I'm back from the regional plant-protection service. It is preparing a tender for battery-powered four-rotor crop sprayers, to replace knapsack spraying in village cooperatives. We would supply the folding airframe with its 10 litre tank, pump, wiring and flight electronics, about 3,000 a year. Bids that meet the requirements are ranked on price, so this is a middle-priced product. Village workshops must be able to change parts with hand tools.

**Supplied by others**
- Rotor units clamp over 70 mm of 40 mm round tube. They have 762 mm propellers and 147 N peak thrust each. Each draws 17 A in hover, 24 A in a long climb and 60 A for seconds. Together they may lift 26 kg. Their blade holders need two M3 screws 30 mm apart.
- Rotor units and spray bars weigh 3.5 kg together.
- The battery is 51.8 V and 4.4 kg, with a 200 x 120 mm footprint. It is changed after every flight.
- Two 8 mm hoses lead to the nozzles.

**Needs**
- Payload of 10 kg of liquid.
- Our part, with the tank empty: 6.5 kg.
- Propeller tips at least 200 mm apart.
- Folded, without rotor units: inside a vehicle bay of 700 x 700 x 700 mm.
- Folded and opened by one gloved operator without tools.
- Stands loaded on a 15° slope, and survives a level landing at three times its weight.
- At least 4 litres a minute to the nozzles. Filler opening at least 80 mm. The tank can be drained in the field.
- Electronics sealed to IP65. Everything outside lives with pesticide, fertiliser, dust and strong sun.

**Our means**
We have machining, sheet metal, welding and assembly in house. Regular suppliers cover castings, composites, plastics of all kinds, rubber, extrusions, stampings, springs, circuit boards and cable sets.

## Design

**What the loads ask**

At 26 kg each rotor holds 64 N in hover, but the arm must take the 147 N peak. A level landing at three times the weight puts 26 x 9.81 x 3 / 4 = 191 N on each leg on average.

The propellers set the span. With the rotor axes 700 mm from the centre, neighbours stand 700 x √2 = 990 mm apart, which leaves 228 mm between tips. The clamp needs 35 mm of tube beyond the axis, so the tubes end at 736 mm. Opened, the frame is then 2 x (736 + 20) / √2 = 1,069 mm square, against a bay of 700 mm, so each arm needs a joint.

**Which way the arms fold**

Folding downward is the obvious alternative. Rotor units left on the arms would then hang about 157 mm above the ground, in wet crop. I use a vertical pivot. The arms stand on the diagonals and fold by 135°, so each outer tube lies parallel to one side of the frame.

The pivot is 334 mm out and 29 mm beside the arm's axis. The folded tube then lies (334 + 29) / √2 + 29 = 286 mm from the centre. Every 10 mm further out would add 14 mm to the folded width.

**The joint**

Peak thrust gives 147 x 366 mm = 54 N m at the pivot. An over-centre clamp is quicker, but it pulls on one side, and the play in hinge pin and latch shows up at the rotor. I split a threaded barrel lengthwise instead. One half belongs to the fixed knuckle and the other to the leaf on the outer tube. When the arm opens, the tube beds in the knuckle and the halves become one barrel. A sleeve screws over both, and its inner cone squeezes their tips onto the tube, so flight loads bypass the pivot. The 6 mm pitch on a mean diameter of about 48 mm gives a lead angle of 2.3°, which holds itself by friction; under rotor vibration this is still to be tested.

The price is nearly seven turns for each arm. I expect 3 to 5 N m of hand torque, still to be tested with gloves.

The pivot is a 6 mm shoulder screw in flanged brass bushes. Four disc springs press with about 500 N. At a friction coefficient of 0.25, two faces of 5 mm mean radius give 1.25 N m, enough to park an arm and only 3 N at its end. The springs also take up the swelling of the nylon.

**Tubes**

All arm tubes are 40 x 1.5 mm in 6061-T6, with a section modulus of 1,683 mm³. The outer tube bears 147 x 306 / 1,683 = 27 MPa where it leaves the lock. The worst place is the inner tube's outer cross bolt, 131.5 mm from the centre. If the socket gave no help there, the net section would see 58 MPa, against a yield of about 240. Fatigue at the hole's edge is still to be worked out.

Carbon tubes would save 469 cm³ x (2.70 - 1.55) = 0.54 kg. They cost several times as much, and the tender is ranked on price. I take aluminium and carry the mass openly.

**Centre body and sealing**

Two flat plates with tube clamps need little tooling, but the electronics would need a separate sealed box. At 3,000 a year a moulding pays. One PA6-GF30 body holds four arm sockets, a ribbed deck and a central bay. Four slides core the sockets, which are drilled to size afterwards, because draft would leave the tubes loose. Each tube is seated over 77 mm and held by two M4 bolts.

A canopy in ASA closes the top and a nylon cover closes the bay. Each presses a sponge cord that stands 0.8 mm out of its groove. Rubber rings close the arm roots, and a membrane vent lets the barometer read outside air.

**Legs and tank**

The track has to be wider than the body, so the legs splay by 20° to skids 570 mm apart. The two legs of each side form a ladder with flat rungs. The feet touch 243 mm ahead of the centre. With the centre of gravity as high as 480 mm and 25 mm forward, the frame tips at atan(218 / 480) = 24°.

The legs are 20 x 1.5 mm tube. In the hard landing, the ground's push gives the section through the hanger bolt 191 x 121 mm / 268 mm³ = 86 MPa, and the tank's load on its bracket adds up to 120 x 24 / 268 = 11 MPa. The centre of gravity 25 mm forward can raise the sum for a front leg by 25 / 65, to 134 MPa, where the tube yields at about 240.

The tank hangs between the ladders on four brackets, not from the body, so with the pump lead and spray hoses off, four M5 bolts release it without opening the electronics. Steel sleeves carry the bolts' preload past the plastic. The tank is HDPE, rotationally moulded with 3 mm walls. Blow moulding is faster, but its tool is dearer and this shape has necks, tunnels and fourteen moulded-in inserts. Rotational moulding lets the inserts stray by 0.8 mm plus 0.8% of their distance, so whatever bolts to them has slots or wide holes.

A gutter leads into a sump, and the strainer's foot reaches into the drain neck below it. The filler opens to 89 mm.

**The other pieces**

Knuckles, leaves, sleeves, tees and leg sockets are nylon mouldings. Bores and faces that must fit are drilled, milled or turned afterwards. Legs, skids and rungs are sawn and drilled in jigs. The tank brackets are slices of an extrusion and the battery plate is laser-cut. The polypropylene caps are moulded and then threaded on a lathe, which avoids unscrewing cores. Tube bungs, feet and boot are pressed EPDM; cable bungs, gaskets and tether are die-cut.

**Bought parts and wiring**

The pump is a 5 litre a minute diaphragm unit with its own brushless motor and controller. Its duty of 0.15 N m at 3,000 rpm is 47 W, inside its 60 W. It sits on the tank's sloping rear.

A long climb draws 4 x 24 + 1.4 = 97 A, so I choose a 110 A anti-spark socket. It bears 300 A for seconds, against a peak of 4 x 60 + 1.4 = 241 A. It sits on the right rear leg, beside the battery. Two 16 mm² leads run to a power board in the bay, and a 12 AWG pair with a signal pair runs through each arm. The lead crosses the folded hinge in the open. Its 65 mm of slack also lets the rotor plug be drawn out of the tube and mated in the hand.

The flight controller, regulator and receivers sit on a laminate deck above the board, with the compass 80 mm from the centre.

**Assembly and service**

The board goes into the body first, with its battery leads soldered on. Then come the arms, the lower cover, the leg sockets and the arm bolts. The arm leads are fed in from the tips. The ladders follow, then the finished tank from below, and last the deck and canopy. In the field, an outer arm comes off once the rotor plug is out of its bung and one shoulder screw is removed; the lead stays with the body.

**Check against the brief**

- Folded size: met, 628 x 627 x 609 mm, under 700 each way, over the tether's screw, the parked sleeves and the canopy.
- Tip spacing: met, 228 mm (at least 200).
- Fit of the supplied units: met, but for the battery's straps and height. The tubes run 36 mm past the rotor axes, each knuckle has two M3 inserts 30 mm apart for the blade holder, the battery's plate is 210 x 146 mm, and a tee takes the two 8 mm hoses. The battery's straps aren't in the model yet, and its height must be asked and checked under the body.
- Repair with hand tools: met for whole arms, legs and tank; missed for the power board, the battery socket and the leads between them, which are soldered, and for the lower cover, plug holder and boot, which are threaded on those leads. Angled cable lugs, screwed on from above, must replace the solder on the board; then the board changes alone, and the leads with all they carry as one ready-made set.
- Our mass: missed. I estimate 7.3 kg of pieces and 0.4 kg of wiring, 7.7 kg against 6.5. The cable lugs, the battery's straps, and the sleeve switches, fuse and surge limiter named below, would add about 0.2 kg. Carbon tubes alone would not close the gap. Would the service accept 7.9 kg? If not, we need carbon tubes and must take another 0.86 kg out of body, tank and legs, at a higher price; whether these can spare it is still to be worked out.
- Take-off mass: to be tested on the scales. With those additions it comes to 7.9 + 10 + 4.4 + 3.5 = 25.8 kg, only 0.2 kg under the limit. If the tank takes 11 litres, filling it to the brim would make that 26.8 kg, so its mould must get a fill line at 10 litres.
- Payload: to be tested. I estimate that the tank holds 10 to 11 litres.
- Peak thrust: the tubes don't yield, but their fatigue is open; the nylon joint and body sockets are to be load-tested.
- Slope: met, 24° (15° asked).
- Hard landing: the legs hold, with 134 MPa; the skids, the tank and the nylon sockets and tees are to be drop-tested.
- Folding by hand: no tools needed; gloved use to be tested.
- Spray flow: 5 litres a minute by the pump's rating; to be tested with hoses and nozzles.
- Filler: met, 89 mm (at least 80). Drain: met, at the tank's lowest point.
- IP65, chemicals and strong sun: to be tested.
- Price: not costed; quotes for pieces and moulds must come before the bid.

Three weak spots remain. Nothing but the eye warns that a sleeve was left unscrewed. Each knuckle must get a switch that closes only in the sleeve's last half turn, and the rotors must not start until all four are closed; that adds a pair of wires to each arm. The final tightening stays with the operator's hand, because moulding tolerances shift the point where a sleeve is tight. The joint must therefore also pass its load test half a turn loose. Flight power has no fuse, because a blown one would drop the aircraft. The battery's own protection must therefore break a short in our leads yet pass 241 A for seconds; if its supplier can't show this, the socket needs a fuse that only a short opens. The board's surge diode clamps at 97 V, which protects the regulator but not the 61 V pump. The pump's line needs a limiter that holds surges to 61 V, unless its supplier shows that it bears 97 V.

The model that follows has none of these changes yet. It can't be released before the cable lugs, the sleeve switches, the short-circuit and surge protection, the battery's straps and height and the fill line are settled, the fatigue is worked out and the tests above are passed, nor before the service has accepted the mass or we have brought it down to 6.5 kg.

design.py (build123d, millimetres) builds the pieces and their assembly, and ends with product, the parts list, where each made piece names the folder of its shop programs. Its other words: bodies: what moves as one, the first standing still; joins: how the copies of a body hold; joints: a tree, each at 0 in the pose drawn; after: joints that move first; holds_by: the pair that keeps a setting, or hand, or load; stops: copies that meet at the end of a range; order: each copy with the way it comes from, and how far; show: about six seconds of the product at work; comes_out: pulls right out; slings: cloth or cord fast to two bodies; carries: the load of its use; yearly: how many are made in a year; spec: the ratings, loads, sizes and flows of such a product; drives: what moves each axis; tools: tool points with their payload; harnesses: wires and cables with their ends, holds and runs, cut to length. Part 1 of 3:

FILE: design.py
"""Airframe of a 10 litre crop-spraying quadcopter, with its four arms folded. The nose points along +x."""

import math
from functools import cache

from build123d import *


DRAFT = math.tan(math.radians(0.6))
LEAD_IN, DRILL_STOCK, DRILL_POINT = 0.6, 0.15, math.tan(math.radians(90 - 118 / 2))
FLANK = math.tan(math.radians(30))  # of the coarse threads; chamfers at both ends of a nut's thread leave it no feather edge
M3_CLEAR, M4_CLEAR = 3.4, 4.5
M3_INSERT_D, M3_INSERT_L = 4, 6
M4_INSERT_D, M4_INSERT_L = 5, 8
M3_WASHER_T, M4_WASHER_T, M5_WASHER_T = 0.5, 0.8, 1
M3_SINK_D = 6.8

# Body. Its heights count from the plane of the arms, where its mould parts.
ARM_Z = 523
ARM_ANGLES = (45, 135, 225, 315)
BODY_CORNERS = [(172, 58), (87, 143), (12, 126)]  # nose, wing and waist of one quarter
NOSE_X = BODY_CORNERS[0][0]
ARM_FACE = sum(BODY_CORNERS[0]) / math.sqrt(2)
RIM_Z, CREASE_Z, BELLY_Z, CHIN_Z = 26, -4, -25, -41
CHIN_IN_FRONT, CHIN_IN_SIDE, CHIN_PAST_ARM = 15, 9, 22
BODY_WALL, RIM_WALL = 3, 4.5
BODY_FILLET, RIB_FILLET, SHELL_FILLET = 1.5, 0.8, 1.2  # inside corners of the body, of its ribs, and of the thinner mouldings
WELL_X, WELL_Y, CORNER_WELLS = 112, 72, [(-32, -23.2, 0), (23.2, 37, 3)]
RIB_T, RIB_TOP = 2, 20
RIBS = [((-1, 104), (95, 104)), ((20, 80), (20, 126)), ((47, 67), (47, 132)), ((70, 80), (70, 137)),
        ((80, 24), (111, 24)), ((100, -1), (100, 95))]  # one quarter
BAY, BAY_WALL, BAY_TOP = 78, 4.5, 24
SLOTS, SLOT_PITCH, SLOT_W, SLOT_TOP, SLOT_BACK = 9, 11, 6, -13, 158.5
GUSSET_SLOTS, GUSSET_PITCH, GUSSET_GAP = 5, 8.5, 6.5
BLANK_W, BLANK_H, BLANK_Z, BLANK_T, BLANK_EYE_D = 40, 26, 18, 1.5, 18  # the camera port's blank
GROOVE_W, GROOVE_DEPTH, SEAL_W, SEAL_H = 2, 1.9, 1.9, 2.7
WING_SCREW, END_SCREW = (70, 126), (150, 48)
COVER_SCREWS = [(88, 24), (20, 88)]  # one quarter
BOARD_SCREW, BOARD_Z, BOARD_T, BOARD_R = (49, 16), 4, 2, 56
BOSS_D, BOSS_CORE = 9, 4.5

# Canopy rows: x, half width of the spine, and the heights of its crease, its crown and the wing.
CANOPY_ROWS = [(-178, 55, 35, 37, 33), (-140, 71, 49, 53, 42), (-95, 84, 63, 69, 46), (-48, 90, 74, 81, 46),
               (0, 89, 79, 86, 44), (46, 84, 78, 85, 42), (92, 77, 69, 76, 40), (135, 66, 52, 57, 38),
               (178, 54, 31, 33, 29)]
SKIRT_HEIGHTS = [6, 6, 5, 13, 15, 9]  # at the corners of one side, from the nose
SKIRT_WALL, CANOPY_WALL = 3.6, 2.3
BEVEL_IN, BEVEL_TOP = 40, 95
CANOPY_WELL_D, CANOPY_WELL_FLOOR, CANOPY_HOLE = 7.4, 2.5, 3.8
BROW = [(30, 28), (13, 38)]  # y, z of one side of the brow over the camera port
CHEEK, CHEEK_H, CHEEK_OUT = (-58, -24), 7, 0.9  # the step in the skirt, beside each front arm

# Lower cover and avionics
COVER_T, COVER_DISH = 2.5, 6
GROMMETS, GROMMET_HOLE, GROMMET_BORE = [(-9, -47), (9, -47)], 12, 7
PUMP_SOCKET_AT, PUMP_SOCKET_D, PUMP_SOCKET_H = (-14, 55), 16, 10
BREATHER_AT, BREATHER_D = (45, 0), 12
PANEL_PITCH, PANEL_THREAD_L, PANEL_NUT_H = 1.5, 9, 4
BATTERY_PADS, BATTERY_HOLE, SIGNAL_SIDES = [(-8, -46), (8, -46)], 6.6, (14, -14, 14, -14)
VOLTS, ROTOR_AMPS, PUMP_AMPS, AUX_AMPS = 51.8, 24, 1.2, 0.2  # a rotor in a long, loaded climb; it hovers on 17 A
STANDOFF_L = 30
DECK_L, DECK_W, DECK_T = 200, 68, 3
DECK_Z = BOARD_Z + BOARD_T + STANDOFF_L
CONTROLLER, PAD_T = (72, 46, 16), 2
REGULATOR, REGULATOR_AT = (36, 28, 11), (-80, 17)
RECEIVER, RECEIVER_AT = (36, 24, 10), (-80, -17)
COMPASS, COMPASS_AT = (36, 40, 12), (80, 0)

# Arms. Stations count along the arm from the centre; those of the folding joint count from its pivot.
TUBE_D, TUBE_BORE, TUBE_SEAT = 40, 37, 40.1
SOCKET_D, SOCKET_END = 46, ARM_FACE + 0.02
TUBE_START, PIVOT, PIVOT_SIDE, FOLD = 82, 334, 29, 135
KNUCKLE_START, TUBE_END, KNUCKLE_D = -69, -11, 45
NUT_RING_START, NUT_RING_LIP_D, NUT_RING_LIP = -71, 39.4, (TUBE_END - 1, TUBE_END + 0.2)
NUT_RING_WAIST_D, NUT_RING_WAISTS = 32, [(-56, -34), (-26, -16)]
BUNG_SEAT_D, BUNG_SEAT, BUNG_STOP_D = 27, (-69, -62), 24
KEY_PIN_D, KEY_PIN_L, KEY_PIN_AT, KEY_PIN_ANGLE = 3, 8, -66, 135
KEY_PIN_HOLE = KEY_PIN_D - 0.02  # a press fit on the ISO 2338 m6 pin
INNER_L = PIVOT + NUT_RING_LIP[0] - TUBE_START
KNUCKLE_SCREWS, KNUCKLE_BOSS_D, KNUCKLE_BOSS_OUT, KNUCKLE_BEAD = (-60, -30), 13, 23.3, (46, 2)
LUG_POCKETS, LUG_POCKET_Y, LUG_POCKET_DEPTH = [(-6.5, -2), (0, 4.5)], (-20, -6), 0.8
WIRE_WAY = 34
FLANGE_START, FLANGE_BACK, CLIP_INSERT_Z = -8, 28, 15
LUG_R, LUG_IN, LUG_OUT, LUG_ROOT, GUSSET_OUT = 6.5, 21, 25, -20, 23.5
LUG_SEAT_Y, LUG_STOCK = -22, 0.3  # the lugs and the leaf's eye are milled parallel from here outward
BUSH_D, BUSH_BORE, BUSH_FLANGE_D, BUSH_FLANGE_T, BUSH_CHAMFER = 8, 6.1, 13, 0.9, 0.4
BUSH_L, BUSH_GRIP, TAIL_Y = 3.8, 0.06, 8
FORK_PLAY = 0.1  # the disc springs draw the lugs in by this
EYE_HALF = LUG_IN - BUSH_FLANGE_T - FORK_PLAY / 2
SHOULDER_D, SHOULDER_L, SHOULDER_THREAD_L = 6, 55, 9.5
# Four disc springs in series, each pressed from 1 to about 0.8 high, give 500 N: 1.3 N m of friction parks an arm
DISC_SPRING, DISC_SPRINGS = (12.5, 6.2, 0.7), 4
DISC_FITTED = (SHOULDER_L - 2 * (LUG_OUT + BUSH_FLANGE_T)) / DISC_SPRINGS
WEB_T = 5.8
OVERFOLD = 7  # pushed on from its parked angle, an arm comes to rest on the next knuckle
OUTER_START, OUTER_L = -5, 407  # its end is the seat of a rotor unit for 40 mm tube
TUBE_CHAMFER = 0.3  # hands and leads pass over both ends of an outer tube
ROTOR_AT, ROTOR_THRUST = 700, 147
LINER_D, LINER_BORE, LINER_L, LINER_FLARE = 36.8, 29, 45, 1.5
LEAF_SCREWS, LEAF_SCREW_R = (14, 32), 22.6
RING_D, RING_L = 51, 9
LIP_D, LIP_L = 42.8, 3  # the root ring's lip in the socket
BOLT_SEAL, BOLT_SEAL_SEAT = (4, 1.5), (6.5, 1.8)  # O-ring on each cross bolt's shank
PLUG_AT, ROTOR_PLUG = 350, (22, 12, 24)
BUNG_D, BUNG_T, BUNG_WINDOW, CABLE_BUNG = 37.4, 4, (21, 11, 2), (28, 9, 5)  # before they are squeezed in
BUNG_AT, BUNG_TAB, BUNG_TAB_OUT = PLUG_AT + 10, (12, 2, 38), 9
ARM_SLACK = 65  # of the lead in an open arm; 52 brings the whole rotor plug out of the tube

# Lock thread, 49.6 x 6 with 60 degree flanks, and the sleeve
PITCH, THREAD_ROOT, THREAD_CREST, THREAD_GAP = 6, 23, 24.8, 2.3
BARREL_R, THREAD_START, THREAD_END, CONE_START, NOSE_END, TIP_R = 22.9, 8, 48, 50, 60, 21.4
TIP_LEAD, TIP_LEAD_R = 2.4, 20.5
SLEEVE_L, SLEEVE_R, SLEEVE_TAPER_AT, SLEEVE_END_R, SLEEVE_GUIDE_R = 62, 27.6, 45, 23.5, 20.3
SLEEVE_RING, SLEEVE_RING_AT, SLEEVE_RING_GROOVE = (40, 1.5), 57.5, (42.6, 2.2)  # an O-ring centres the sleeve and keeps it parked
SLEEVE_BORE_R, SLEEVE_GROOVE_R, SLEEVE_GROOVE_W, SLEEVE_THREAD_L = 23.3, 25.1, 2, 32
SLEEVE_LEAD = 2  # the mouth's chamfer passes the thread's root
FLUTES, FLUTE_D, FLUTE_DEPTH = 24, 24, 0.3
SLEEVE_LOCKED, SLEEVE_TURNS = 8.5, 12
SLEEVE_PARKED = SLEEVE_LOCKED + SLEEVE_TURNS * PITCH

# Landing gear. Stations count up the leg from the skid's axis.
SKID_Y, SKID_Z, SKID_L, LEG_X, SPLAY = 285, 14, 484, 65, 20
LEG_D, LEG_WALL, LEG_SEAT, LEG_WAY = 20, 1.5, 20.1, 17.5
LEG_START, LEG_END = 13, 507
LOWER_RUNG, UPPER_RUNG = 134, 353
RUNG_H, RUNG_T, RUNG_BOLT, RUNG_EDGE = 15, 4, 17, 5.5
RUNG_L = 2 * (LEG_X - RUNG_BOLT + RUNG_EDGE)
TEE_D, TEE_L, TEE_PAD, EAR_T, EAR_H, EAR_END = 25, 26, 13, 3.5, 16, 23
RUNG_GAP = RUNG_T + 0.7  # the collar grips its leg before the ears meet the rung
SKID_TEE_L, SKID_TEE_H, SKID_TEE_BOLT = 36, 34, 24
SOCKET_BOLT, SOCKET_PAD = LEG_END - 15, 14
LEG_CROSS_HOLES = [(SKID_TEE_BOLT, 3.2, 0), (UPPER_RUNG, 4.2, 0), (SOCKET_BOLT, 4.2, 90)]  # station, size, angle round the leg
FOOT_D, FOOT_L, FOOT_MOUTH_D, FOOT_END, FOOT_GROOVES = 2 * SKID_Z, 54, 23.5, 6, (11, 23)
LEG_SOCKET_D, LEG_SOCKET_L, LEG_FLANGE_T = 26, 38, 4
SLIT_W, SLIT_L, PINCH_AT, PINCH_OUT, PINCH_HALF = 2, 20, 8, 17, 5
LEG_BOLT_Y, LEG_SCREW = 93, (18, 122)
LEG_FLANGE = [(35, 84), (35, 97), (24.5, 122), (21, 128)]  # one half
LEG_HOLES = [(s * x, y) for x, y in ((LEG_BOLT_Y - LEG_X, LEG_BOLT_Y), LEG_SCREW) for s in (1, -1)]
ARM_BOLTS = (102, LEG_BOLT_Y * math.sqrt(2))
BRACKET_W, BRACKET_BACK, BRACKET_FLOOR, BRACKET_EDGE = 22, 8, 8, 6
HOLDER_AT, HOLDER_BACK, HOLDER_WALL = 432, 17, 2.5
INLET, INLET_OUT = (40, 14, 30), 20  # the battery socket with its boot, and its distance from the leg's axis
INLET_SCREWS, HOLDER_RIBS = (-11, 5), (-3, 13)
POLES, CUP_L, BOOT_L, BOOT_NOSE, INLET_R = (-8, 8), 5, 12, 6, 2

# Tank. Its heights count from the deck that carries the battery plate.
TANK_Z, TANK_WALL, TANK_EDGE_R, TANK_RIDGE_R, TANK_VALLEY_R = 353, 3, 5, 4.5, 2
TANK_SECTION = [(60, -150), (155, -43), (155, -28), (140, 13)]  # y, z of one side
TANK_PROFILE = [(-128, 14), (-137, -26), (-137, -46), (-93, -136), (-4, -151), (109, -151), (172, -124), (172, 14)]
FACET_AT, FACET_LEAN = (121, 140, 13), 0.42
CHANNEL = [(84, 0), (130, 26)]
STEP_X, STEP_RUN, STEP_Z = 134, 14, -7
FILLER_X, SNOUT_R, SNOUT_START, SNOUT_TOP = 247, 65, 150, -4
SNOUT_CHIN = [(196, -122), (320, -25)]
SUMP_X, SUMP_W, SUMP_Z, SUMP_TOP = 136, 86, -156, -78
PAD_X, PAD_W, PAD_TOP = 211, 92, -68
PAD_HOLES = [(34, -146), (36, -122), (34, -99)]  # radar pad: y, z of one side
NOTCH_L, NOTCH_Y, LEDGE_Z, LEDGE_R = 172, 131, -25, 1.5
HANGER_Y, SCOOP_Z, SCOOP_W, SCOOP_Y = 140, -50, 21, 121
TUNNEL_D, TANK_SLEEVE, TANK_WASHER = 10, (8, 6, LEDGE_Z - SCOOP_Z), (15, 5.3, 1.2)  # each bolt floats 1.5 in its tunnel
GUTTER, GUTTER_W = [(62, -154), (160, -155), (160, -120), (28, -120)], 36  # from the belly's floor into the sump
BEAD_R, BEAD_DEPTH, BEAD_Y = 26, 6, (82, 136)
NECK_D, NECK_TOP, NECK_BASE_D, NECK_BASE_TOP, NECK_PITCH = 110, 34, 116, 3, 5
FILLER_BORE, NECK_PLAIN = 89, 12
NECK_DEPTH, NECK_CREST, CAP_GROOVE, CAP_PLAY = 0.4, 0.2, 0.22, 0.08  # the necks' 60 degree threads, in pitches
NECK_TURNS, NECK_LEAD = 1.5, 5  # the thread starts so far below the lip
DRAIN_X, DRAIN_D, DRAIN_Z, DRAIN_BORE, DRAIN_PITCH = 174, 36, -171, 23, 4
OUTLET_AT, OUTLET_D = (DRAIN_X, SUMP_W / 2, -140), 16
OUTLET_STEM, OUTLET_STEM_L, OUTLET_RISE, OUTLET_SPOUT, OUTLET_DIP = 12, 37, 19, 28, 28
STRAINER_D, STRAINER_DROP, STRAINER_PORT = 18, 28, 20  # it reaches down into the drain neck
TANK_INSERT_FLATS, TANK_INSERT_L, TANK_INSERT_WAIST = 5.5, 9, (4.2, 2, 5.5)  # waist: across, from, to
CAP_H, CAP_WALL, CAP_D, CAP_LOBES, CAP_SCALLOP_R = 20, 3, 119, 12, 22
FILLER_GASKET, DRAIN_GASKET, GASKET_SEAT = (109.5, 95, 3), (33.3, 22, 2), 1.4
FILLER_LAND = 0.3  # the filler cap's relief ends so far from its ceiling, and keeps the gasket behind the thread
FILLER_FITTED, DRAIN_FITTED = 2.1, 1.6  # about 70 N squeezes the filler's sponge gasket so far
RELIEF_PITCHES, RELIEF_DEPTH = 1.2, 0.1  # the caps' threads are cut after moulding
CAP_Z = NECK_TOP + FILLER_FITTED + CAP_WALL - CAP_H
DRAIN_CAP_H, DRAIN_CAP_RIBS = 17, 12
COLLAR_H, COLLAR_D, COLLAR_BOSS_R, COLLAR_SCREW_Z, COLLAR_SLOT = 15, 116, 63, 7, (30, 3.5)
COLLAR_BARB, NECK_GROOVE = 0.7, 2.2  # the collar snaps under a bead; the tether stretches by a fifth as the cap comes off
TETHER_T, TETHER_W, TETHER_EYE_D, TETHER_BEND_R = 2, 12, 28, 8
VENT_D, VENT_L, VENT_BOSS_D, VENT_Z = 5, 10, 11, CAP_H + 4
PLATE_X, PLATE_W, PLATE_T, TAB_X, TAB_W = (-97, 113), 146, 2.5, -123, 56
CHEVRONS, CHEVRON_PITCH, CHEVRON_FIRST, CHEVRON_Y, CHEVRON = 9, 20, 87, 34, (52, 5)
PLATE_Z = 2  # room for the battery's straps under the plate
STRAP_SLOTS, STRAP_SLOT_Y, STRAP_SLOT = (-55, 8, 71), 66, (32, 3)
PLATE_SCREW, STOP_SCREW, STOP_SIZE, STOP_FLOOR = (106, 64), (-113, 12), (14, 40, 8), 2
# The tank's inserts stray from each other by 0.8 and 0.8% of their distance, so what is screwed to them has slots or wide holes
PLATE_TRAVEL, PLATE_REAR_SLOT, STOP_SLOT, PUMP_HOLE_D = 2, (9, M4_CLEAR), (4.6, M3_CLEAR), M4_CLEAR
PUMP_SIZE, PUMP_SHIFT, PUMP_HOLES, PUMP_FOOT_T = (123, 76, 52), 12, (22, 30), 3
PUMP_PORT_AT, PUMP_AXIS_H, PUMP_BELL_D, PUMP_BELL_L = 46, 27, 46, 30


def both_sides(half):
    """Closes an outline by its mirror image about the second axis."""
    return [*half, *[(-a, b) for a, b in reversed(half)]]


def all_round(quarter):
    half = both_sides(quarter)
    return [*half, *[(a, -b) for a, b in reversed(half)]]


def four(x, y):
    return [(x, y), (-x, y), (-x, -y), (x, -y)]


def on_arm(along, beside):
    """The plan position of a point beside the front left arm."""
    return (along - beside) / math.sqrt(2), (along + beside) / math.sqrt(2)


def oblong(x0, x1, y0, y1):
    return [(x0, y0), (x1, y0), (x1, y1), (x0, y1)]


def octagon(apothem):
    side = apothem * math.tan(math.pi / 8)
    return all_round([(apothem, side), (side, apothem)])


def inset(points, by):
    """An anticlockwise outline with its edges moved inward, by one distance or by one for each edge."""
    by = by if isinstance(by, list) else [by] * len(points)
    lines = []
    for (x0, y0), (x1, y1), d in zip(points, points[1:] + points[:1], by):
        length = math.hypot(x1 - x0, y1 - y0)
        nx, ny = (y0 - y1) / length, (x1 - x0) / length
        lines.append((nx, ny, nx * x0 + ny * y0 + d))
    return [((c * e - b * f) / (a * e - b * d), (a * f - c * d) / (a * e - b * d))
            for (a, b, c), (d, e, f) in zip(lines[-1:] + lines, lines)]


def stacked(*levels):
    """A flat-faced solid through outlines with parallel edges, each with its height."""
    rings = [[Vector(x, y, z) for x, y in points] for points, z in levels]
    sides = [[low[k - 1], low[k], high[k], high[k - 1]] for low, high in zip(rings, rings[1:]) for k in range(len(low))]
    return Solid(Shell([Face(Wire.make_polygon(corners)) for corners in (rings[0][::-1], *sides, rings[-1])]))


def drafted(points, start, end, lean=DRAFT):
    """A prism that narrows from start to end."""
    return stacked((points, start), (inset(points, abs(end - start) * lean), end))


def parted(points, low, high):
    """A prism that is widest at the parting, z = 0."""
    return stacked((inset(points, -low * DRAFT), low), (points, 0), (inset(points, high * DRAFT), high))


def rounded(pocket, radius, mouth):
    """A pocket's room with all its corners rounded, but for the rim of its mouth, which faces that way."""
    rim = pocket.faces().sort_by(Axis((0, 0, 0), mouth))[-1].edges()
    return pocket.fillet(radius, pocket.edges() - rim)


def turned(profile):
    """A solid of revolution about z from its (radius, height) corners."""
    with BuildPart() as solid:
        with BuildSketch(Plane.XZ):
            Polygon(*profile, align=None)
        revolve(axis=Axis.Z)
    return solid.part


def peg(d, start, end, lean=DRAFT):
    """A boss or core pin on z, d across at start, that narrows toward end."""
    return turned([(0, start), (d / 2, start), (d / 2 - abs(end - start) * lean, end), (0, end)])


def barrel(d, low, high):
    """A round boss that is widest at the parting, z = 0."""
    return turned([(0, low), (d / 2 + low * DRAFT, low), (d / 2, 0), (d / 2 - high * DRAFT, high), (0, high)])


def rod(d, start, end):
    start, end = Vector(start), Vector(end)
    return Solid.make_cylinder(d / 2, (end - start).length, Plane(start, z_dir=end - start))


def prism(points, plane, half):
    """An outline on a plane, drawn out by half to each side."""
    with BuildPart() as solid:
        with BuildSketch(plane.offset(-half)):
            Polygon(*points, align=None)
        extrude(amount=2 * half, dir=plane.z_dir)
    return solid.part


def band(points, width, start, end):
    """A strip of even width that follows an outline."""
    with BuildPart() as strip:
        with BuildSketch(Plane.XY.offset(start)):
            Polygon(*inset(points, -width / 2), align=None)
            Polygon(*inset(points, width / 2), align=None, mode=Mode.SUBTRACT)
        extrude(amount=end - start)
    return strip.part


def tube(d, bore, length):
    return turned(oblong(bore / 2, d / 2, 0, length))


def tube_seat(d, depth, way, beyond, drilled=True):
    """A tube's seat from its mouth at z = 0, and the way on past its stop. It is cored with draft, then drilled to size."""
    r = d / 2
    mouth, floor = (r, r) if drilled else (r - DRILL_STOCK, r - DRILL_STOCK - depth * DRAFT)
    return turned([(0, 0), (r + LEAD_IN, 0), (mouth, LEAD_IN + r - mouth), (floor, depth + (r - floor) * DRILL_POINT),
                   (way / 2, depth + (r - way / 2) * DRILL_POINT), (way / 2 - beyond * DRAFT, depth + beyond), (0, depth + beyond)])


def thread_turn(floor_r, floor_w, mouth_r, pitch=PITCH, turns=1):
    """A right-handed thread groove or ridge about z, which starts on +x at z = 0."""
    mouth_w = floor_w + 2 * abs(mouth_r - floor_r) * FLANK
    section = Face(Wire.make_polygon([(floor_r, 0, -floor_w / 2), (mouth_r, 0, -mouth_w / 2),
                                      (mouth_r, 0, mouth_w / 2), (floor_r, 0, floor_w / 2)]))
    return Solid.sweep(section, Wire([Edge.make_helix(pitch, turns * pitch, floor_r)]), is_frenet=True)


UP = (Align.CENTER, Align.CENTER, Align.MIN)
ALONG_X, ALONG_Y, AGAINST_Y, FLIP = Rot(0, 90, 0), Rot(-90, 0, 0), Rot(90, 0, 0), Rot(180, 0, 0)
BODY_OUTLINE = all_round(BODY_CORNERS)
RIM_SEAL_LINE = inset(BODY_OUTLINE, RIM_WALL / 2)
BAY_SEAL_LINE = octagon(BAY + BAY_WALL / 2)
CANOPY_SCREWS = four(*WING_SCREW) + four(*END_SCREW)
LOWER_SCREWS = [at for screw in COVER_SCREWS for at in four(*screw)]
LEG_SCREWS = [at for x, y in LEG_HOLES[1:] for at in four(LEG_X + x, y)]
LADDER = Pos(0, -SKID_Y, SKID_Z) * Rot(-SPLAY, 0, 0)  # the right ladder: z up the legs, y inward
REAR_TOP, REAR_FOOT = (Vector(x, PUMP_SHIFT, z) for x, z in TANK_PROFILE[2:4])
PUMP_SEAT = Plane((REAR_TOP + REAR_FOOT) / 2, x_dir=(0, 1, 0), z_dir=Vector(0, 1, 0).cross(REAR_FOOT - REAR_TOP)).location
PLATE_HOLES = [(x, s * y) for x, y in (PLATE_SCREW, STOP_SCREW) for s in (1, -1)]
TANK_INSERTS = [*[Pos(x, y, 0) for x, y in PLATE_HOLES],
                *[PUMP_SEAT * Pos(x, y, 0) for x, y in four(*PUMP_HOLES)],
                *[Pos(PAD_X, s * y, z) * ALONG_X for y, z in PAD_HOLES for s in (1, -1)]]


# ---------------------------------------------------------------- centre body

def end_well():
    """The closed room in the nose, which leaves a wall behind the slots."""
    nose_y = BODY_CORNERS[0][1]
    corner = on_arm(ARM_FACE, (WELL_Y - WELL_X) / math.sqrt(2))
    plan = [(NOSE_X, -nose_y), (NOSE_X, nose_y), corner, (WELL_X, WELL_Y), (WELL_X, -WELL_Y), (corner[0], -corner[1])]
    levels = [(4, RIM_WALL + 0.2, RIM_WALL + 0.2), (-8, RIM_WALL + 0.4, RIM_WALL + 0.4),
              (CHIN_Z + BODY_WALL, CHIN_IN_FRONT + 3.5, CHIN_IN_SIDE + 2.5)]
    half = (SLOTS - 1) / 2 * SLOT_PITCH + SLOT_W / 2 + BODY_WALL
    with BuildPart() as well:
        add(stacked(*[(inset(plan, [front, side, *[(2 - z) * DRAFT] * 3, side]), z) for z, front, side in levels]))
        add(drafted(oblong(SLOT_BACK - BODY_WALL - 1, NOSE_X, -half, half), CHIN_Z, SLOT_TOP + BODY_WALL), mode=Mode.SUBTRACT)
    return rounded(well.part.solid(), BODY_FILLET, (0, 0, 1))


def corner_well(start, end, flare):
    """Cores out the wall beside an arm's socket."""
    back = ARM_FACE - CHIN_IN_SIDE - 0.5
    plan = [*oblong(back, ARM_FACE - RIM_WALL - 0.3, start, end)[:3], (back, end + flare)]
    return Rot(0, 0, ARM_ANGLES[0]) * rounded(stacked((plan, 4), (inset(plan, [0.3, 2.7, 0.3, 0.3]), BELLY_Z + BODY_WALL)), RIB_FILLET, (0, 0, 1))


def rooted(wall, plan, radius):
    """A wall with a strip of the middle deck, into which it blends above and below."""
    with BuildPart() as root:
        add(wall)
        add(drafted(inset(plan, -radius - 0.1), -BODY_WALL / 2, BODY_WALL / 2, 0))
        fillet(root.edges(Select.NEW), radius)
    return root.part


def rib(start, end):
    (x0, y0), (x1, y1) = start, end
    plan = oblong(0, math.dist(start, end), -RIB_T / 2, RIB_T / 2)
    web = rooted(parted(plan, BELLY_Z, RIB_TOP), plan, RIB_FILLET)
    return Pos(x0, y0) * Rot(0, 0, math.degrees(math.atan2(y1 - y0, x1 - x0))) * web


def arm_bore(drilled):
    recess = LIP_L + 1
    seat = Pos(0, 0, recess) * tube_seat(TUBE_SEAT, SOCKET_END - TUBE_START - recess, WIRE_WAY, TUBE_START - BAY + 1, drilled)
    return Pos(SOCKET_END, 0, 0) * ALONG_X * FLIP * (peg(LIP_D, 0, recess) + seat)


def make_body(drilled=True):
    half = BODY_WALL / 2
    low = -CHIN_Z * DRAFT
    chin_wall = ARM_FACE - CHIN_IN_SIDE - BODY_WALL
    wing, waist = inset(BODY_OUTLINE, [ARM_FACE - chin_wall, BODY_WALL, BODY_WALL] * 4)[1:3]
    under = all_round([(WELL_X - BODY_WALL, WELL_Y + 1), on_arm(chin_wall, -25.5), wing, waist])
    wells = [corner_well(*span) for span in CORNER_WELLS]
    inner, outer, bay = BAY + 1, ARM_FACE - BODY_WALL, octagon(BAY + BAY_WALL)
    socket_root = rooted(rod(SOCKET_D, (inner, 0, 0), (outer, 0, 0)), oblong(inner, outer, -SOCKET_D / 2, SOCKET_D / 2), BODY_FILLET)
    with BuildPart() as body:
        add(stacked((inset(BODY_OUTLINE, [CHIN_IN_SIDE, low, low, low, CHIN_IN_SIDE, CHIN_IN_FRONT] * 2), CHIN_Z),
                    (inset(BODY_OUTLINE, -CREASE_Z * DRAFT), CREASE_Z), (BODY_OUTLINE, 0),
                    (inset(BODY_OUTLINE, RIM_Z * DRAFT), RIM_Z)))
        # the rooms above and below the middle deck
        add(rounded(drafted(inset(BODY_OUTLINE, RIM_WALL), half, RIM_Z + 1, -DRAFT), BODY_FILLET, (0, 0, 1)), mode=Mode.SUBTRACT)
        add(rounded(drafted(under, -half, CHIN_Z - 1, -DRAFT), BODY_FILLET, (0, 0, -1)), mode=Mode.SUBTRACT)
        with PolarLocations(0, 4, ARM_ANGLES[0]):
            add(socket_root)
        with PolarLocations(0, 2):
            flank = both_sides([on_arm(BAY, CHIN_PAST_ARM), on_arm(ARM_FACE + 60, CHIN_PAST_ARM)])
            add(drafted(flank, BELLY_Z, CHIN_Z - 1, -2 * DRAFT), mode=Mode.SUBTRACT)
            add(end_well(), mode=Mode.SUBTRACT)
            add(wells + [well.mirror(Plane.XZ) for well in wells], mode=Mode.SUBTRACT)
            # blind slots in nose and tail
            with GridLocations(0, SLOT_PITCH, 1, SLOTS):
                add(drafted(oblong(SLOT_BACK, NOSE_X + 2, -SLOT_W / 2, SLOT_W / 2), CHIN_Z, SLOT_TOP), mode=Mode.SUBTRACT)
        # arm sockets on their gussets, with seats for the cross bolts
        with PolarLocations(0, 4, ARM_ANGLES[0]):
            with GridLocations(0, GUSSET_PITCH, 1, GUSSET_SLOTS):
                gap = oblong(ARM_FACE - CHIN_IN_SIDE + 0.5, ARM_FACE + 2, -GUSSET_GAP / 2, GUSSET_GAP / 2)
                add(drafted(gap, CHIN_Z, CREASE_Z - 2), mode=Mode.SUBTRACT)
            add(rod(SOCKET_D, (BAY + 1, 0, 0), (SOCKET_END, 0, 0)))
            with Locations(*[(at, 0) for at in ARM_BOLTS]):
                add(barrel(11, BELLY_Z, -BELLY_Z))
        # rib skeleton and central bay
        for start, end in RIBS:
            add([rib(a, b) for a, b in zip(four(*start), four(*end))])
        add(rooted(parted(bay, BELLY_Z, BAY_TOP), bay, BODY_FILLET))
        for end in (BELLY_Z - 1, BAY_TOP + 1):
            room = drafted(octagon(BAY), 0, end, -DRAFT)
            add(room.fillet(BAY_WALL / 2, room.edges().group_by(Axis.Z)[1]), mode=Mode.SUBTRACT)
        # ledges for the power board
        with PolarLocations(0, 2):
            with GridLocations(0, 2 * BOARD_SCREW[1], 1, 2):
                add(parted(oblong(BOARD_SCREW[0], BAY + 1, -3.5, 3.5), -half, half))
                add(parted(oblong(BOARD_SCREW[0], BAY + 1, -1.2, 1.2), -10, 1))
        # bosses for the inserts, cored from the other side
        with Locations(*four(*BOARD_SCREW)):
            add(barrel(BOSS_D, -11, BOARD_Z))
            add(peg(M3_INSERT_D, BOARD_Z, BOARD_Z - M3_INSERT_L, 0), mode=Mode.SUBTRACT)
            add(peg(BOSS_CORE, -11, BOARD_Z - M3_INSERT_L), mode=Mode.SUBTRACT)
        with Locations(*four(*WING_SCREW)):
            add(peg(BOSS_D, 0, RIM_Z))
            add(peg(BOSS_CORE + 0.5, BELLY_Z - 1, RIM_Z - 10), mode=Mode.SUBTRACT)
        with Locations(*four(*END_SCREW)):
            add(peg(BOSS_D + 4, CHIN_Z + 2, RIM_Z, 3 * DRAFT))
            add(peg(BOSS_CORE + 3, CHIN_Z - 1, RIM_Z - 10, 3 * DRAFT), mode=Mode.SUBTRACT)
        with Locations(*CANOPY_SCREWS):
            add(peg(M3_INSERT_D, RIM_Z, RIM_Z - M3_INSERT_L - 1.5, 0), mode=Mode.SUBTRACT)
        for places, d, length in ((LOWER_SCREWS, M3_INSERT_D, M3_INSERT_L), (LEG_SCREWS, M4_INSERT_D, M4_INSERT_L)):
            with Locations(*places):
                add(peg(d + 5, 0, BELLY_Z))
                add(peg(d, BELLY_Z, BELLY_Z + length + 1.5, 0), mode=Mode.SUBTRACT)
                add(peg(d + 0.8, RIB_TOP + 1, BELLY_Z + length + 4), mode=Mode.SUBTRACT)
        with PolarLocations(0, 4, ARM_ANGLES[0]):
            add(arm_bore(drilled), mode=Mode.SUBTRACT)
            with Locations(*[(at, 0) for at in ARM_BOLTS]):
                Cylinder(M4_CLEAR / 2, 2 * RIM_Z, mode=Mode.SUBTRACT)
                add(peg(BOLT_SEAL_SEAT[0], BELLY_Z, BELLY_Z + BOLT_SEAL_SEAT[1]), mode=Mode.SUBTRACT)
        # blank of the camera port
        with BuildSketch(Plane.YZ.offset(NOSE_X - RIM_Z * DRAFT)):
            with Locations((0, BLANK_Z)):
                Ellipse(BLANK_W / 2, BLANK_H / 2)
        extrude(amount=BLANK_T)
        add(rod(BLANK_EYE_D, (NOSE_X, 0, BLANK_Z), (NOSE_X + BLANK_T + 0.3, 0, BLANK_Z)))
        # seal grooves
        add(band(RIM_SEAL_LINE, GROOVE_W, RIM_Z - GROOVE_DEPTH, RIM_Z + 1), mode=Mode.SUBTRACT)
        add(band(BAY_SEAL_LINE, GROOVE_W, BELLY_Z - 1, BELLY_Z + GROOVE_DEPTH), mode=Mode.SUBTRACT)
    return body.part


def canopy_section(x, width, crease, crown, wing, wall):
    """Crowned spine, bevel, and a hollow flank that runs out into the wing."""
    width, crease, crown, wing = width - wall / 2, crease - wall, crown - wall, wing - wall
    edge, bevel = BODY_CORNERS[1][1] + 8, (width - 8, crease + (crown - crease) * 0.45)
    edges = [Edge.make_three_point_arc((x, -bevel[0], bevel[1]), (x, 0, crown), (x, *bevel)),
             Edge.make_line((x, edge, 0), (x, -edge, 0))]
    for s in (1, -1):
        edges += [Edge.make_line((x, s * bevel[0], bevel[1]), (x, s * width, crease)),
                  Edge.make_bezier((x, s * width, crease), (x, s * (width + 24), wing + (crease - wing) * 0.25),
                                   (x, s * (width + 30), wing), (x, s * edge, wing - 2)),
                  Edge.make_line((x, s * edge, wing - 2), (x, s * edge, 0))]
    return Wire(edges)


@cache
def canopy_form(share=0):
    """The canopy as a solid, less that share of its wall; any but the outer one runs out below the rim."""
    edge = RIM_Z * DRAFT + 0.1 + share * SKIRT_WALL
    skirt = [RIM_Z + share + h for h in SKIRT_HEIGHTS + SKIRT_HEIGHTS[::-1]]
    levels = [(edge, [RIM_Z - share] * len(skirt)), (edge + 0.4, skirt), (edge + BEVEL_IN, [BEVEL_TOP + share] * len(skirt))]
    rings = [Wire.make_polygon([(x, y, z) for (x, y), z in zip(inset(BODY_OUTLINE, by), heights)]) for by, heights in levels]
    roof, sides = Solid.make_loft([canopy_section(*row, share * CANOPY_WALL) for row in CANOPY_ROWS]), Solid.make_loft(rings, ruled=True)
    with BuildPart() as form:
        add(roof)
        add(sides, mode=Mode.INTERSECT)
        if share == 1:
            # inside, the skirt's facets blend into each other, and into the roof along the flanks
            corners = [e for e in form.edges() if (e @ 0.5).Z > RIM_Z and sides.shell().distance_to(e @ 0.5) < 0.01]
            eaves = [e for e in corners if roof.shell().distance_to(e @ 0.5) < 0.01]
            shallow = [e for e in eaves if abs((e @ 0.5).Y) < BODY_CORNERS[0][1] or (e @ 0.5).X < -BODY_CORNERS[1][0]]
            fillet([e for e in corners if e not in shallow], SHELL_FILLET)
    return form.part


def canopy_well():
    """The sunken seat of a rim screw."""
    return peg(CANOPY_WELL_D, RIM_Z + CANOPY_WELL_FLOOR, BEVEL_TOP, -DRAFT)


def make_canopy():
    with BuildPart() as posts:
        with Locations(*CANOPY_SCREWS):
            add(peg(CANOPY_WELL_D + 3.6, RIM_Z, BEVEL_TOP, -DRAFT))
        add(canopy_form(0.4), mode=Mode.INTERSECT)
    with BuildPart() as brow:
        add(prism(both_sides(BROW), Plane.YZ.offset(NOSE_X), 12))
        add(drafted(oblong(NOSE_X - 20, NOSE_X - 0.5, -40, 40), RIM_Z, BROW[1][1] + 1), mode=Mode.INTERSECT)
    cheek = Rot(0, 0, ARM_ANGLES[0]) * drafted(oblong(ARM_FACE - 3, ARM_FACE + CHEEK_OUT, *CHEEK), RIM_Z, RIM_Z + CHEEK_H, 0.06)
    with BuildPart() as canopy:
        add(canopy_form())
        add([brow.part, cheek, cheek.mirror(Plane.XZ)])
        add(canopy_form(1), mode=Mode.SUBTRACT)
        add(posts.part)
        with Locations(*CANOPY_SCREWS):
            add(canopy_well(), mode=Mode.SUBTRACT)
            add(peg(CANOPY_HOLE, RIM_Z - 1, RIM_Z + CANOPY_WELL_FLOOR + 1, 0), mode=Mode.SUBTRACT)
    return canopy.part


PANEL_HOLES = [(PUMP_SOCKET_AT, PUMP_SOCKET_D + 0.3), (BREATHER_AT, BREATHER_D + 0.3)]


def make_lower_cover():
    with BuildPart() as cover:
        with BuildSketch():
            Polygon(*octagon(BAY + BAY_WALL), align=None)
            for x, y in LOWER_SCREWS:
                on_end = abs(x) > abs(y)
                with Locations((x - math.copysign(5, x) * on_end, y - math.copysign(5, y) * (not on_end))):
                    SlotCenterToCenter(10, 10, rotation=0 if on_end else 90)
        extrude(amount=-COVER_T)
        add(rounded(drafted(octagon(BAY - 1), -COVER_T, -COVER_T - COVER_DISH, 1), SHELL_FILLET + COVER_T, (0, 0, 1)))
        fillet(cover.edges().filter_by_position(Axis.Z, -COVER_T - 0.1, -0.1).filter_by(lambda edge: edge.is_interior), SHELL_FILLET)
        add(rounded(drafted(octagon(BAY - 2), 0, -COVER_DISH, 1), SHELL_FILLET, (0, 0, 1)), mode=Mode.SUBTRACT)
        with Locations(*LOWER_SCREWS):
            Hole(M3_CLEAR / 2)
        with Locations(*GROMMETS):
            Hole(GROMMET_HOLE / 2)
        for at, d in PANEL_HOLES:
            with Locations(at):
                Hole(d / 2)
    return cover.part


def make_power_board():
    with BuildPart() as board:
        with BuildSketch():
            Polygon(*octagon(BOARD_R), align=None)
            with Locations(*four(*BOARD_SCREW)):
                Circle(1.6, mode=Mode.SUBTRACT)
            with Locations(*BATTERY_PADS):
                Circle(BATTERY_HOLE / 2, mode=Mode.SUBTRACT)
        extrude(amount=BOARD_T)
    return board.part


def make_controller_deck():
    with BuildPart() as deck:
        with BuildSketch():
            RectangleRounded(DECK_L, DECK_W, 6)
            with Locations(*four(*BOARD_SCREW)):
                Circle(M3_CLEAR / 2, mode=Mode.SUBTRACT)
        extrude(amount=DECK_T)
    return deck.part


# ---------------------------------------------------------------- arms

KNUCKLE_SCREW_PLACES = [Pos(x, 0, 0) * Rot(90 * k, 0, 0) * Pos(0, 0, KNUCKLE_D / 2) for x in KNUCKLE_SCREWS for k in range(4)]
KEY_PIN_PLACE = Pos(KEY_PIN_AT, 0, 0) * Rot(KEY_PIN_ANGLE, 0, 0) * Pos(0, 0, KNUCKLE_D / 2)
CLIP_INSERT_PLACES = [Pos((FLANGE_START + LUG_R) / 2, FLANGE_BACK, s * CLIP_INSERT_Z) * ALONG_Y for s in (1, -1)]
LEAF_SCREW_PLACES = [Pos(x, -LEAF_SCREW_R, 0) * AGAINST_Y for x in LEAF_SCREWS]


def make_inner_tube():
    with BuildPart() as arm:
        add(ALONG_X * tube(TUBE_D, TUBE_BORE, INNER_L))
        with Locations(*[(at - TUBE_START, 0) for at in ARM_BOLTS]):
            Hole(2.1)
        with Locations(*[Pos(PIVOT - TUBE_START, 0, 0) * place for place in KNUCKLE_SCREW_PLACES]):
            Hole(1.6, 8)
        with Locations(Pos(PIVOT - TUBE_START, 0, 0) * KEY_PIN_PLACE):
            Hole((KEY_PIN_D + 0.1) / 2, 8)
    return arm.part


def make_root_ring():
    bore, r = TUBE_D / 2 - 0.5, RING_D / 2
    return turned([(bore, -LIP_L), (LIP_D / 2 - 0.6, -LIP_L), (LIP_D / 2, 1 - LIP_L), (LIP_D / 2, 0), (r, 0), (r, RING_L - 3),
                   (r - 1, RING_L - 2), (r - 3, RING_L - 2), (r - 3.5, RING_L), (bore, RING_L)])


@cache
def lock_barrel():
    """The threaded barrel along x whose halves are the knuckle's nose and the leaf."""
    bore, cone_end = TUBE_D / 2 + 0.05, TIP_R + TIP_LEAD * (BARREL_R - TIP_R) / (NOSE_END - CONE_START)
    with BuildPart() as threaded:
        add(turned([(bore, 2), (BARREL_R, 2), (BARREL_R, THREAD_START), (THREAD_CREST, THREAD_START + 1),
                    (THREAD_CREST, THREAD_END - 2), (BARREL_R, THREAD_END), (BARREL_R, CONE_START), (cone_end, NOSE_END - TIP_LEAD),
                    (TIP_LEAD_R, NOSE_END), (bore, NOSE_END)]))
        groove = thread_turn(THREAD_ROOT, THREAD_GAP, THREAD_CREST + 0.3)
        for turn in range(THREAD_END // PITCH + 1):
            add(Pos(0, 0, turn * PITCH) * groove, mode=Mode.SUBTRACT)
    return ALONG_X * threaded.part


def knuckle_bore(drilled):
    return Pos(KNUCKLE_START, 0, 0) * ALONG_X * tube_seat(TUBE_SEAT, TUBE_END - KNUCKLE_START, WIRE_WAY, FLANGE_START + 2 - TUBE_END, drilled)


def key_notch():
    """Clocks the knuckle on the key pin."""
    half = KEY_PIN_D / 2 + 0.05
    return KEY_PIN_PLACE * Pos(0, 0, -1.5) * prism(both_sides([(half, 2), (half, -2), (half + LEAD_IN, -3.2)]), Plane.YX, 3)


def lug_pockets():
    """The sunken panels between the upper lug's ribs."""
    return [drafted(oblong(*span, *LUG_POCKET_Y), LUG_OUT - LUG_POCKET_DEPTH, 3 * LUG_OUT, -DRAFT) for span in LUG_POCKETS]


def make_knuckle(drilled=True):
    """The fixed half of the folding joint."""
    side, lean = -PIVOT_SIDE - LUG_R - 1, LUG_STOCK - LUG_SEAT_Y * DRAFT
    end_face = Plane((FLANGE_START + 1, 0, 0), z_dir=(1, -DRAFT, 0))
    with BuildPart() as flange:
        with BuildSketch():
            Polygon((LUG_R, -PIVOT_SIDE), (LUG_R + 0.3, 0), (LUG_R, FLANGE_BACK), (FLANGE_START, FLANGE_BACK),
                    (FLANGE_START - 0.3, 6), (LUG_ROOT, 0), (LUG_ROOT + 1, -14),
                    (-0.8 * LUG_R, -PIVOT_SIDE - 0.6 * LUG_R), align=None)
            with Locations((0, -PIVOT_SIDE)):
                Circle(LUG_R)
        extrude(amount=LUG_OUT + 1, both=True)
        outside = [(LUG_OUT + lean - abs(y) * DRAFT, y) for y in (side, 0, FLANGE_BACK + 1)]
        add(prism(both_sides(outside), Plane.ZY, 30), mode=Mode.INTERSECT)
        fork = [(LUG_IN - lean - y * DRAFT, y) for y in (side, 0)]
        add(prism(both_sides(fork), Plane.ZY, 30), mode=Mode.SUBTRACT)
        # the gussets behind the lugs are thinner
        for s in (1, -1):
            step = oblong(LUG_ROOT - 2, FLANGE_START - 0.5, *sorted((s * GUSSET_OUT, s * 2 * LUG_OUT)))
            add(AGAINST_Y * stacked((inset(step, -10 * DRAFT), -10), (step, 0), (inset(step, side * DRAFT), -side)), mode=Mode.SUBTRACT)
        pocket = oblong(FLANGE_START + 2.2, LUG_R - 2.2, 2.5 - LUG_OUT, LUG_OUT - 2.5)
        add(ALONG_Y * drafted(pocket, FLANGE_BACK, 9.5), mode=Mode.SUBTRACT)
        # bosses for the blade holder that comes with the rotor unit
        with Locations(*CLIP_INSERT_PLACES):
            add(drafted(oblong(-6, 6, -3.8, 3.8), 10 - FLANGE_BACK, 0))
            add(peg(M3_INSERT_D, 0, -M3_INSERT_L - 3.5, 0), mode=Mode.SUBTRACT)
    # room for the outer tube's root as it swings in
    with BuildPart() as swing:
        add(rod(2 * (LUG_IN - lean) - 0.1, (FLANGE_START, 0, 0), (LUG_R + 0.5, 0, 0)))
        add(rod(TUBE_D, (FLANGE_START, 0.7, 0), (LUG_R + 0.5, 0.7, 0)))
        split(bisect_by=end_face)
    with BuildPart() as knuckle:
        add(lock_barrel())
        split(bisect_by=Plane.ZX)
        add(flange.part)
        add(rod(KNUCKLE_D, (KNUCKLE_START, 0, 0), (0, 0, 0)).split(end_face, Keep.BOTTOM))
        with BuildSketch(Plane.YZ.offset(FLANGE_START + 1)):
            Circle(THREAD_ROOT + 0.3)
            Rectangle(2 * TUBE_D, 2 * TUBE_D, align=(Align.MAX, Align.CENTER), mode=Mode.SUBTRACT)
        extrude(amount=LUG_R - FLANGE_START - 2)
        # a bead round the mouth, and a round boss between the screws above and below
        add(rod(KNUCKLE_BEAD[0], (KNUCKLE_START, 0, 0), (KNUCKLE_START + KNUCKLE_BEAD[1], 0, 0)))
        with Locations((sum(KNUCKLE_SCREWS) / 2, 0)):
            Cylinder(KNUCKLE_BOSS_D / 2, 2 * KNUCKLE_BOSS_OUT)
        add([key_notch(), *lug_pockets(), *[pocket.mirror(Plane.XY) for pocket in lug_pockets()]], mode=Mode.SUBTRACT)
        add(knuckle_bore(drilled), mode=Mode.SUBTRACT)
        add(swing.part, mode=Mode.SUBTRACT)
        if drilled:
            for low, high in ((-LUG_OUT - 1, -LUG_OUT), (-LUG_IN, 1 - LUG_IN), (LUG_IN - 1, LUG_IN), (LUG_OUT, LUG_OUT + 1)):
                add(drafted(oblong(LUG_ROOT, LUG_R + 1, side, LUG_SEAT_Y), low, high, 0), mode=Mode.SUBTRACT)
            with Locations((0, -PIVOT_SIDE)):
                Hole(BUSH_D / 2)
            with Locations(*KNUCKLE_SCREW_PLACES):
                Hole(1.6, 6)
    return knuckle.part


def leaf_screw_seat():
    """A countersink that takes the head below the thread's root."""
    return turned([(0, -3.5), (1.6, -3.5), (1.6, -1.8), (3.5, 0.1), (3.5, 60), (0, 60)])


def make_hinge_leaf(drilled=True):
    """The moving half of the folding joint, as it lies when the arm is open."""
    half, eye = EYE_HALF, EYE_HALF + (0 if drilled else LUG_STOCK)
    with BuildPart() as leaf:
        add(lock_barrel())
        split(bisect_by=Plane.YZ.offset(LUG_R + 1))
        with BuildSketch(Plane.YZ.offset(OUTER_START)):
            Circle(BARREL_R)
            Rectangle(2 * TUBE_D, 2 * half, mode=Mode.INTERSECT)
            with Locations((-TAIL_Y, 0)):
                Rectangle(2 * TUBE_D, 2 * TUBE_D, align=(Align.MIN, Align.CENTER), mode=Mode.SUBTRACT)
        extrude(amount=LUG_R + 1 - OUTER_START)
        split(bisect_by=Plane.XZ)
        add(parted(oblong(-WEB_T / 2, WEB_T / 2, -PIVOT_SIDE, -10), 1 - half, half - 1))
        with Locations((0, -PIVOT_SIDE)):
            add(barrel(2 * LUG_R, -eye, eye))
        add(rod(TUBE_D + 0.1, (OUTER_START - 1, 0, 0), (LUG_R + 1, 0, 0)), mode=Mode.SUBTRACT)
        with Locations(*LEAF_SCREW_PLACES):
            add(leaf_screw_seat(), mode=Mode.SUBTRACT)
        with Locations((0, -PIVOT_SIDE)):
            for end in (-eye, eye):
                add(peg(BUSH_D - 0.7, 0, end, -DRAFT), mode=Mode.SUBTRACT)
            if drilled:
                Hole(BUSH_D / 2)
    return leaf.part

def make_pivot_bush():
    """One sits in each lug, and one in each end of the leaf's eye, where its flange is the friction face."""
    r, bore, rim = (BUSH_D + BUSH_GRIP) / 2, BUSH_BORE / 2, BUSH_FLANGE_D / 2
    return turned([(bore, BUSH_FLANGE_T), (rim - BUSH_CHAMFER, BUSH_FLANGE_T), (rim, BUSH_FLANGE_T - BUSH_CHAMFER), (rim, 0), (r, 0),
                   (r, 0.5 - BUSH_L), (r - 0.3, -BUSH_L), (bore, -BUSH_L)])


def make_outer_tube():
    with BuildPart() as arm:
        add(ALONG_X * tube(TUBE_D, TUBE_BORE, OUTER_L))
        chamfer(arm.edges().filter_by(GeomType.CIRCLE), TUBE_CHAMFER)
        with Locations(*[Pos(-OUTER_START, 0, 0) * place for place in LEAF_SCREW_PLACES]):
            Hole(1.6, 10)
    return arm.part


def make_tube_liner():
    """Keeps the outer tube round under the sleeve, and takes the leaf's screws."""
    r, bore = LINER_D / 2, LINER_BORE / 2
    with BuildPart() as liner:
        add(ALONG_X * turned([(bore + LINER_FLARE, 0), (r - 0.5, 0), (r, 0.5), (r, LINER_L - 0.5), (r - 0.5, LINER_L),
                              (bore + LINER_FLARE, LINER_L), (bore, LINER_L - LINER_FLARE), (bore, LINER_FLARE)]))
        with Locations(*[Pos(-OUTER_START, 0, 0) * place for place in LEAF_SCREW_PLACES]):
            Hole(1.5, 10)
    return liner.part


def make_nut_ring():
    """Takes the knuckle's eight screws behind the inner tube's thin wall, and seats the cable bung. Its lip stops on the tube's end."""
    r, bore, waist, seat = LINER_D / 2, LINER_BORE / 2, NUT_RING_WAIST_D / 2, BUNG_SEAT_D / 2
    (lip, end), (floor, mouth) = NUT_RING_LIP, BUNG_SEAT
    with BuildPart() as ring:
        add(ALONG_X * turned([(BUNG_STOP_D / 2, NUT_RING_START), (r - 0.5, NUT_RING_START), (r, NUT_RING_START + 0.5), (r, lip),
                              (NUT_RING_LIP_D / 2, lip), (NUT_RING_LIP_D / 2, end), (bore + LINER_FLARE, end), (bore, end - LINER_FLARE),
                              (bore, mouth + 2), (seat, mouth), (seat, floor), (BUNG_STOP_D / 2, floor)]))
        add([ALONG_X * turned(oblong(waist, r + 1, *span)) for span in NUT_RING_WAISTS], mode=Mode.SUBTRACT)
        with Locations(*KNUCKLE_SCREW_PLACES):
            Hole(1.5, 12)
        with Locations(KEY_PIN_PLACE):
            Hole(KEY_PIN_HOLE / 2, 12)
    return ring.part


def make_cable_bung():
    """Is slit, so that it goes round the arm's lead once this is threaded, and shuts the tube round it."""
    # the knife slit isn't drawn, and sealant fills the gaps between the wires
    return tube(*CABLE_BUNG)


def make_tube_bung():
    """Grips the rotor plug and slides in the tube. With the arm open, its tab draws the plug out, to be mated in the hand."""
    width, thickness, length = BUNG_TAB
    with BuildPart() as bung:
        with BuildSketch():
            Circle(BUNG_D / 2)
            RectangleRounded(*BUNG_WINDOW, mode=Mode.SUBTRACT)
        extrude(amount=BUNG_T)
        chamfer(bung.faces().sort_by(Axis.Z)[0].outer_wire().edges(), 1)
        with BuildSketch():
            with Locations((0, BUNG_TAB_OUT)):
                SlotOverall(width, thickness)
        extrude(amount=length)
    return bung.part


def sleeve_blank():
    """The sleeve before its thread is cut; its cone squeezes the tips of nose and leaf onto the tube."""
    slope = (BARREL_R - TIP_R) / (NOSE_END - CONE_START)
    cone, shoulder = CONE_START - SLEEVE_LOCKED, NOSE_END - SLEEVE_LOCKED + 2
    grip_r = SLEEVE_R - SLEEVE_TAPER_AT * DRAFT
    with BuildPart() as blank:
        add(turned([(SLEEVE_BORE_R - 0.2, 0), (SLEEVE_R, 0), (grip_r, SLEEVE_TAPER_AT), (grip_r - 1, SLEEVE_TAPER_AT + 1),
                    (SLEEVE_END_R, SLEEVE_L - 1), (SLEEVE_END_R - 1, SLEEVE_L), (SLEEVE_GUIDE_R, SLEEVE_L),
                    (SLEEVE_GUIDE_R + 0.1, shoulder), (TIP_R - 2 * slope, shoulder), (BARREL_R - 2 * slope, cone + 2)]))
        reach = FLUTE_D / 2 - FLUTE_DEPTH
        with PolarLocations(0, FLUTES, 180 / FLUTES):
            add(rod(FLUTE_D, (SLEEVE_R + reach, 0, -1), (grip_r + reach - 0.03, 0, SLEEVE_TAPER_AT + 2)), mode=Mode.SUBTRACT)
    return blank.part


SLEEVE_GROOVE_AT = (PITCH / 2 - SLEEVE_LOCKED) % PITCH  # where the groove crosses +x
SLEEVE_RELIEF_END = CONE_START - SLEEVE_LOCKED + 2


def make_lock_sleeve():
    with BuildPart() as sleeve:
        add(sleeve_blank())
        # the thread is cut after moulding and runs out in a relief
        relief = SLEEVE_GROOVE_R + 0.1
        crest_end = SLEEVE_THREAD_L - (relief - SLEEVE_BORE_R) * FLANK
        add(turned([(0, 0), (SLEEVE_BORE_R + SLEEVE_LEAD, 0), (SLEEVE_BORE_R, SLEEVE_LEAD), (SLEEVE_BORE_R, crest_end),
                    (relief, SLEEVE_THREAD_L), (relief, SLEEVE_RELIEF_END - 2), (SLEEVE_BORE_R, SLEEVE_RELIEF_END - 2),
                    (SLEEVE_BORE_R, SLEEVE_RELIEF_END), (0, SLEEVE_RELIEF_END)]), mode=Mode.SUBTRACT)
        groove = thread_turn(SLEEVE_GROOVE_R, SLEEVE_GROOVE_W, SLEEVE_BORE_R - 0.3)
        for turn in range(-1, SLEEVE_THREAD_L // PITCH + 1):
            add(Pos(0, 0, SLEEVE_GROOVE_AT + turn * PITCH) * groove, mode=Mode.SUBTRACT)
        with Locations((0, 0, SLEEVE_RING_AT)):
            Cylinder(SLEEVE_RING_GROOVE[0] / 2, SLEEVE_RING_GROOVE[1], mode=Mode.SUBTRACT)
    return sleeve.part


# ---------------------------------------------------------------- landing gear

SOCKET_FRAME = (LADDER * Pos(0, 0, LEG_END)).inverse() * Pos(0, 0, ARM_Z + BELLY_Z)  # the belly, seen from a leg's top


def make_leg():
    with BuildPart() as leg:
        add(tube(LEG_D, LEG_D - 2 * LEG_WALL, LEG_END - LEG_START))
        for station, d, angle in LEG_CROSS_HOLES:
            with Locations(Pos(0, 0, station - LEG_START) * Rot(0, 0, angle) * ALONG_Y):
                Hole(d / 2)
    return leg.part


def make_skid():
    with BuildPart() as skid:
        add(Pos(-SKID_L / 2, 0, 0) * ALONG_X * tube(LEG_D, LEG_D - 2 * LEG_WALL, SKID_L))
        with Locations(*[Pos(s * LEG_X, 0, 0) * ALONG_Y for s in (1, -1)]):
            Hole(1.6)
    return skid.part


def make_rung():
    with BuildPart() as rung:
        Box(RUNG_L, RUNG_T, RUNG_H)
        with Locations(*[Pos(s * (LEG_X - RUNG_BOLT), 0, 0) * ALONG_Y for s in (1, -1)]):
            Hole(M3_CLEAR / 2)
    return rung.part


def leg_seat(length, drilled=True):
    """A bore for the 20 mm tube about z = 0, with a lead-in at each end. It is cored with draft, then drilled to size."""
    r, end, stock = LEG_SEAT / 2, length / 2, 0 if drilled else DRILL_STOCK
    half = [(r - stock, end - LEAD_IN - stock), (r + LEAD_IN, end), (0, end)]
    waist = [] if drilled else [(r - stock - end * DRAFT, 0)]
    return turned([*[(radius, -z) for radius, z in reversed(half)], *waist, *half])


def pinch_collar(gap):
    """A slit collar whose two ears point along +x."""
    with BuildPart() as collar:
        add(barrel(TEE_D, -TEE_L / 2, TEE_L / 2))
        add(parted(oblong(0, EAR_END, -gap / 2 - EAR_T, gap / 2 + EAR_T), -EAR_H / 2, EAR_H / 2))
        for end in (-TEE_L, TEE_L):
            add(drafted(oblong(0, EAR_END + 1, -gap / 2, gap / 2), 0, end, -DRAFT), mode=Mode.SUBTRACT)
    return collar.part


def make_rung_tee(drilled=True):
    with BuildPart() as tee:
        add(pinch_collar(RUNG_GAP))
        add(parted(oblong(-5.5, 5.5, -TEE_PAD, TEE_PAD), -TEE_L / 2 + 2, TEE_L / 2 - 2))
        add(leg_seat(TEE_L, drilled), mode=Mode.SUBTRACT)
        if drilled:
            with Locations(Pos(RUNG_BOLT, 0, 0) * ALONG_Y):
                Hole(M3_CLEAR / 2)
    return tee.part


def make_hanger_tee():
    """A rung tee that is cross-drilled for the tank bracket's bolt."""
    with BuildPart() as tee:
        add(make_rung_tee())
        with Locations(ALONG_Y):
            Hole(2.1)
    return tee.part


def bracket_section():
    """The y, z corners of the tank bracket about its bolt: a floor on the tank's ledge, and a back that leans with the leg."""
    lean = math.tan(math.radians(SPLAY))
    origin = Vector(0, -HANGER_Y, TANK_Z + LEDGE_Z)
    outer, inner = ((LADDER * Pos(0, TEE_PAD + t, UPPER_RUNG + 9)).position - origin for t in (0, BRACKET_BACK))
    return [(outer.Y - outer.Z * lean, 0), (BRACKET_EDGE, 0), (BRACKET_EDGE, BRACKET_FLOOR),
            (inner.Y - (inner.Z - BRACKET_FLOOR) * lean, BRACKET_FLOOR), (inner.Y, inner.Z), (outer.Y, outer.Z)]


BRACKET_BOLT = Pos(0, HANGER_Y, -TANK_Z - LEDGE_Z) * LADDER * Pos(0, TEE_PAD, UPPER_RUNG) * AGAINST_Y
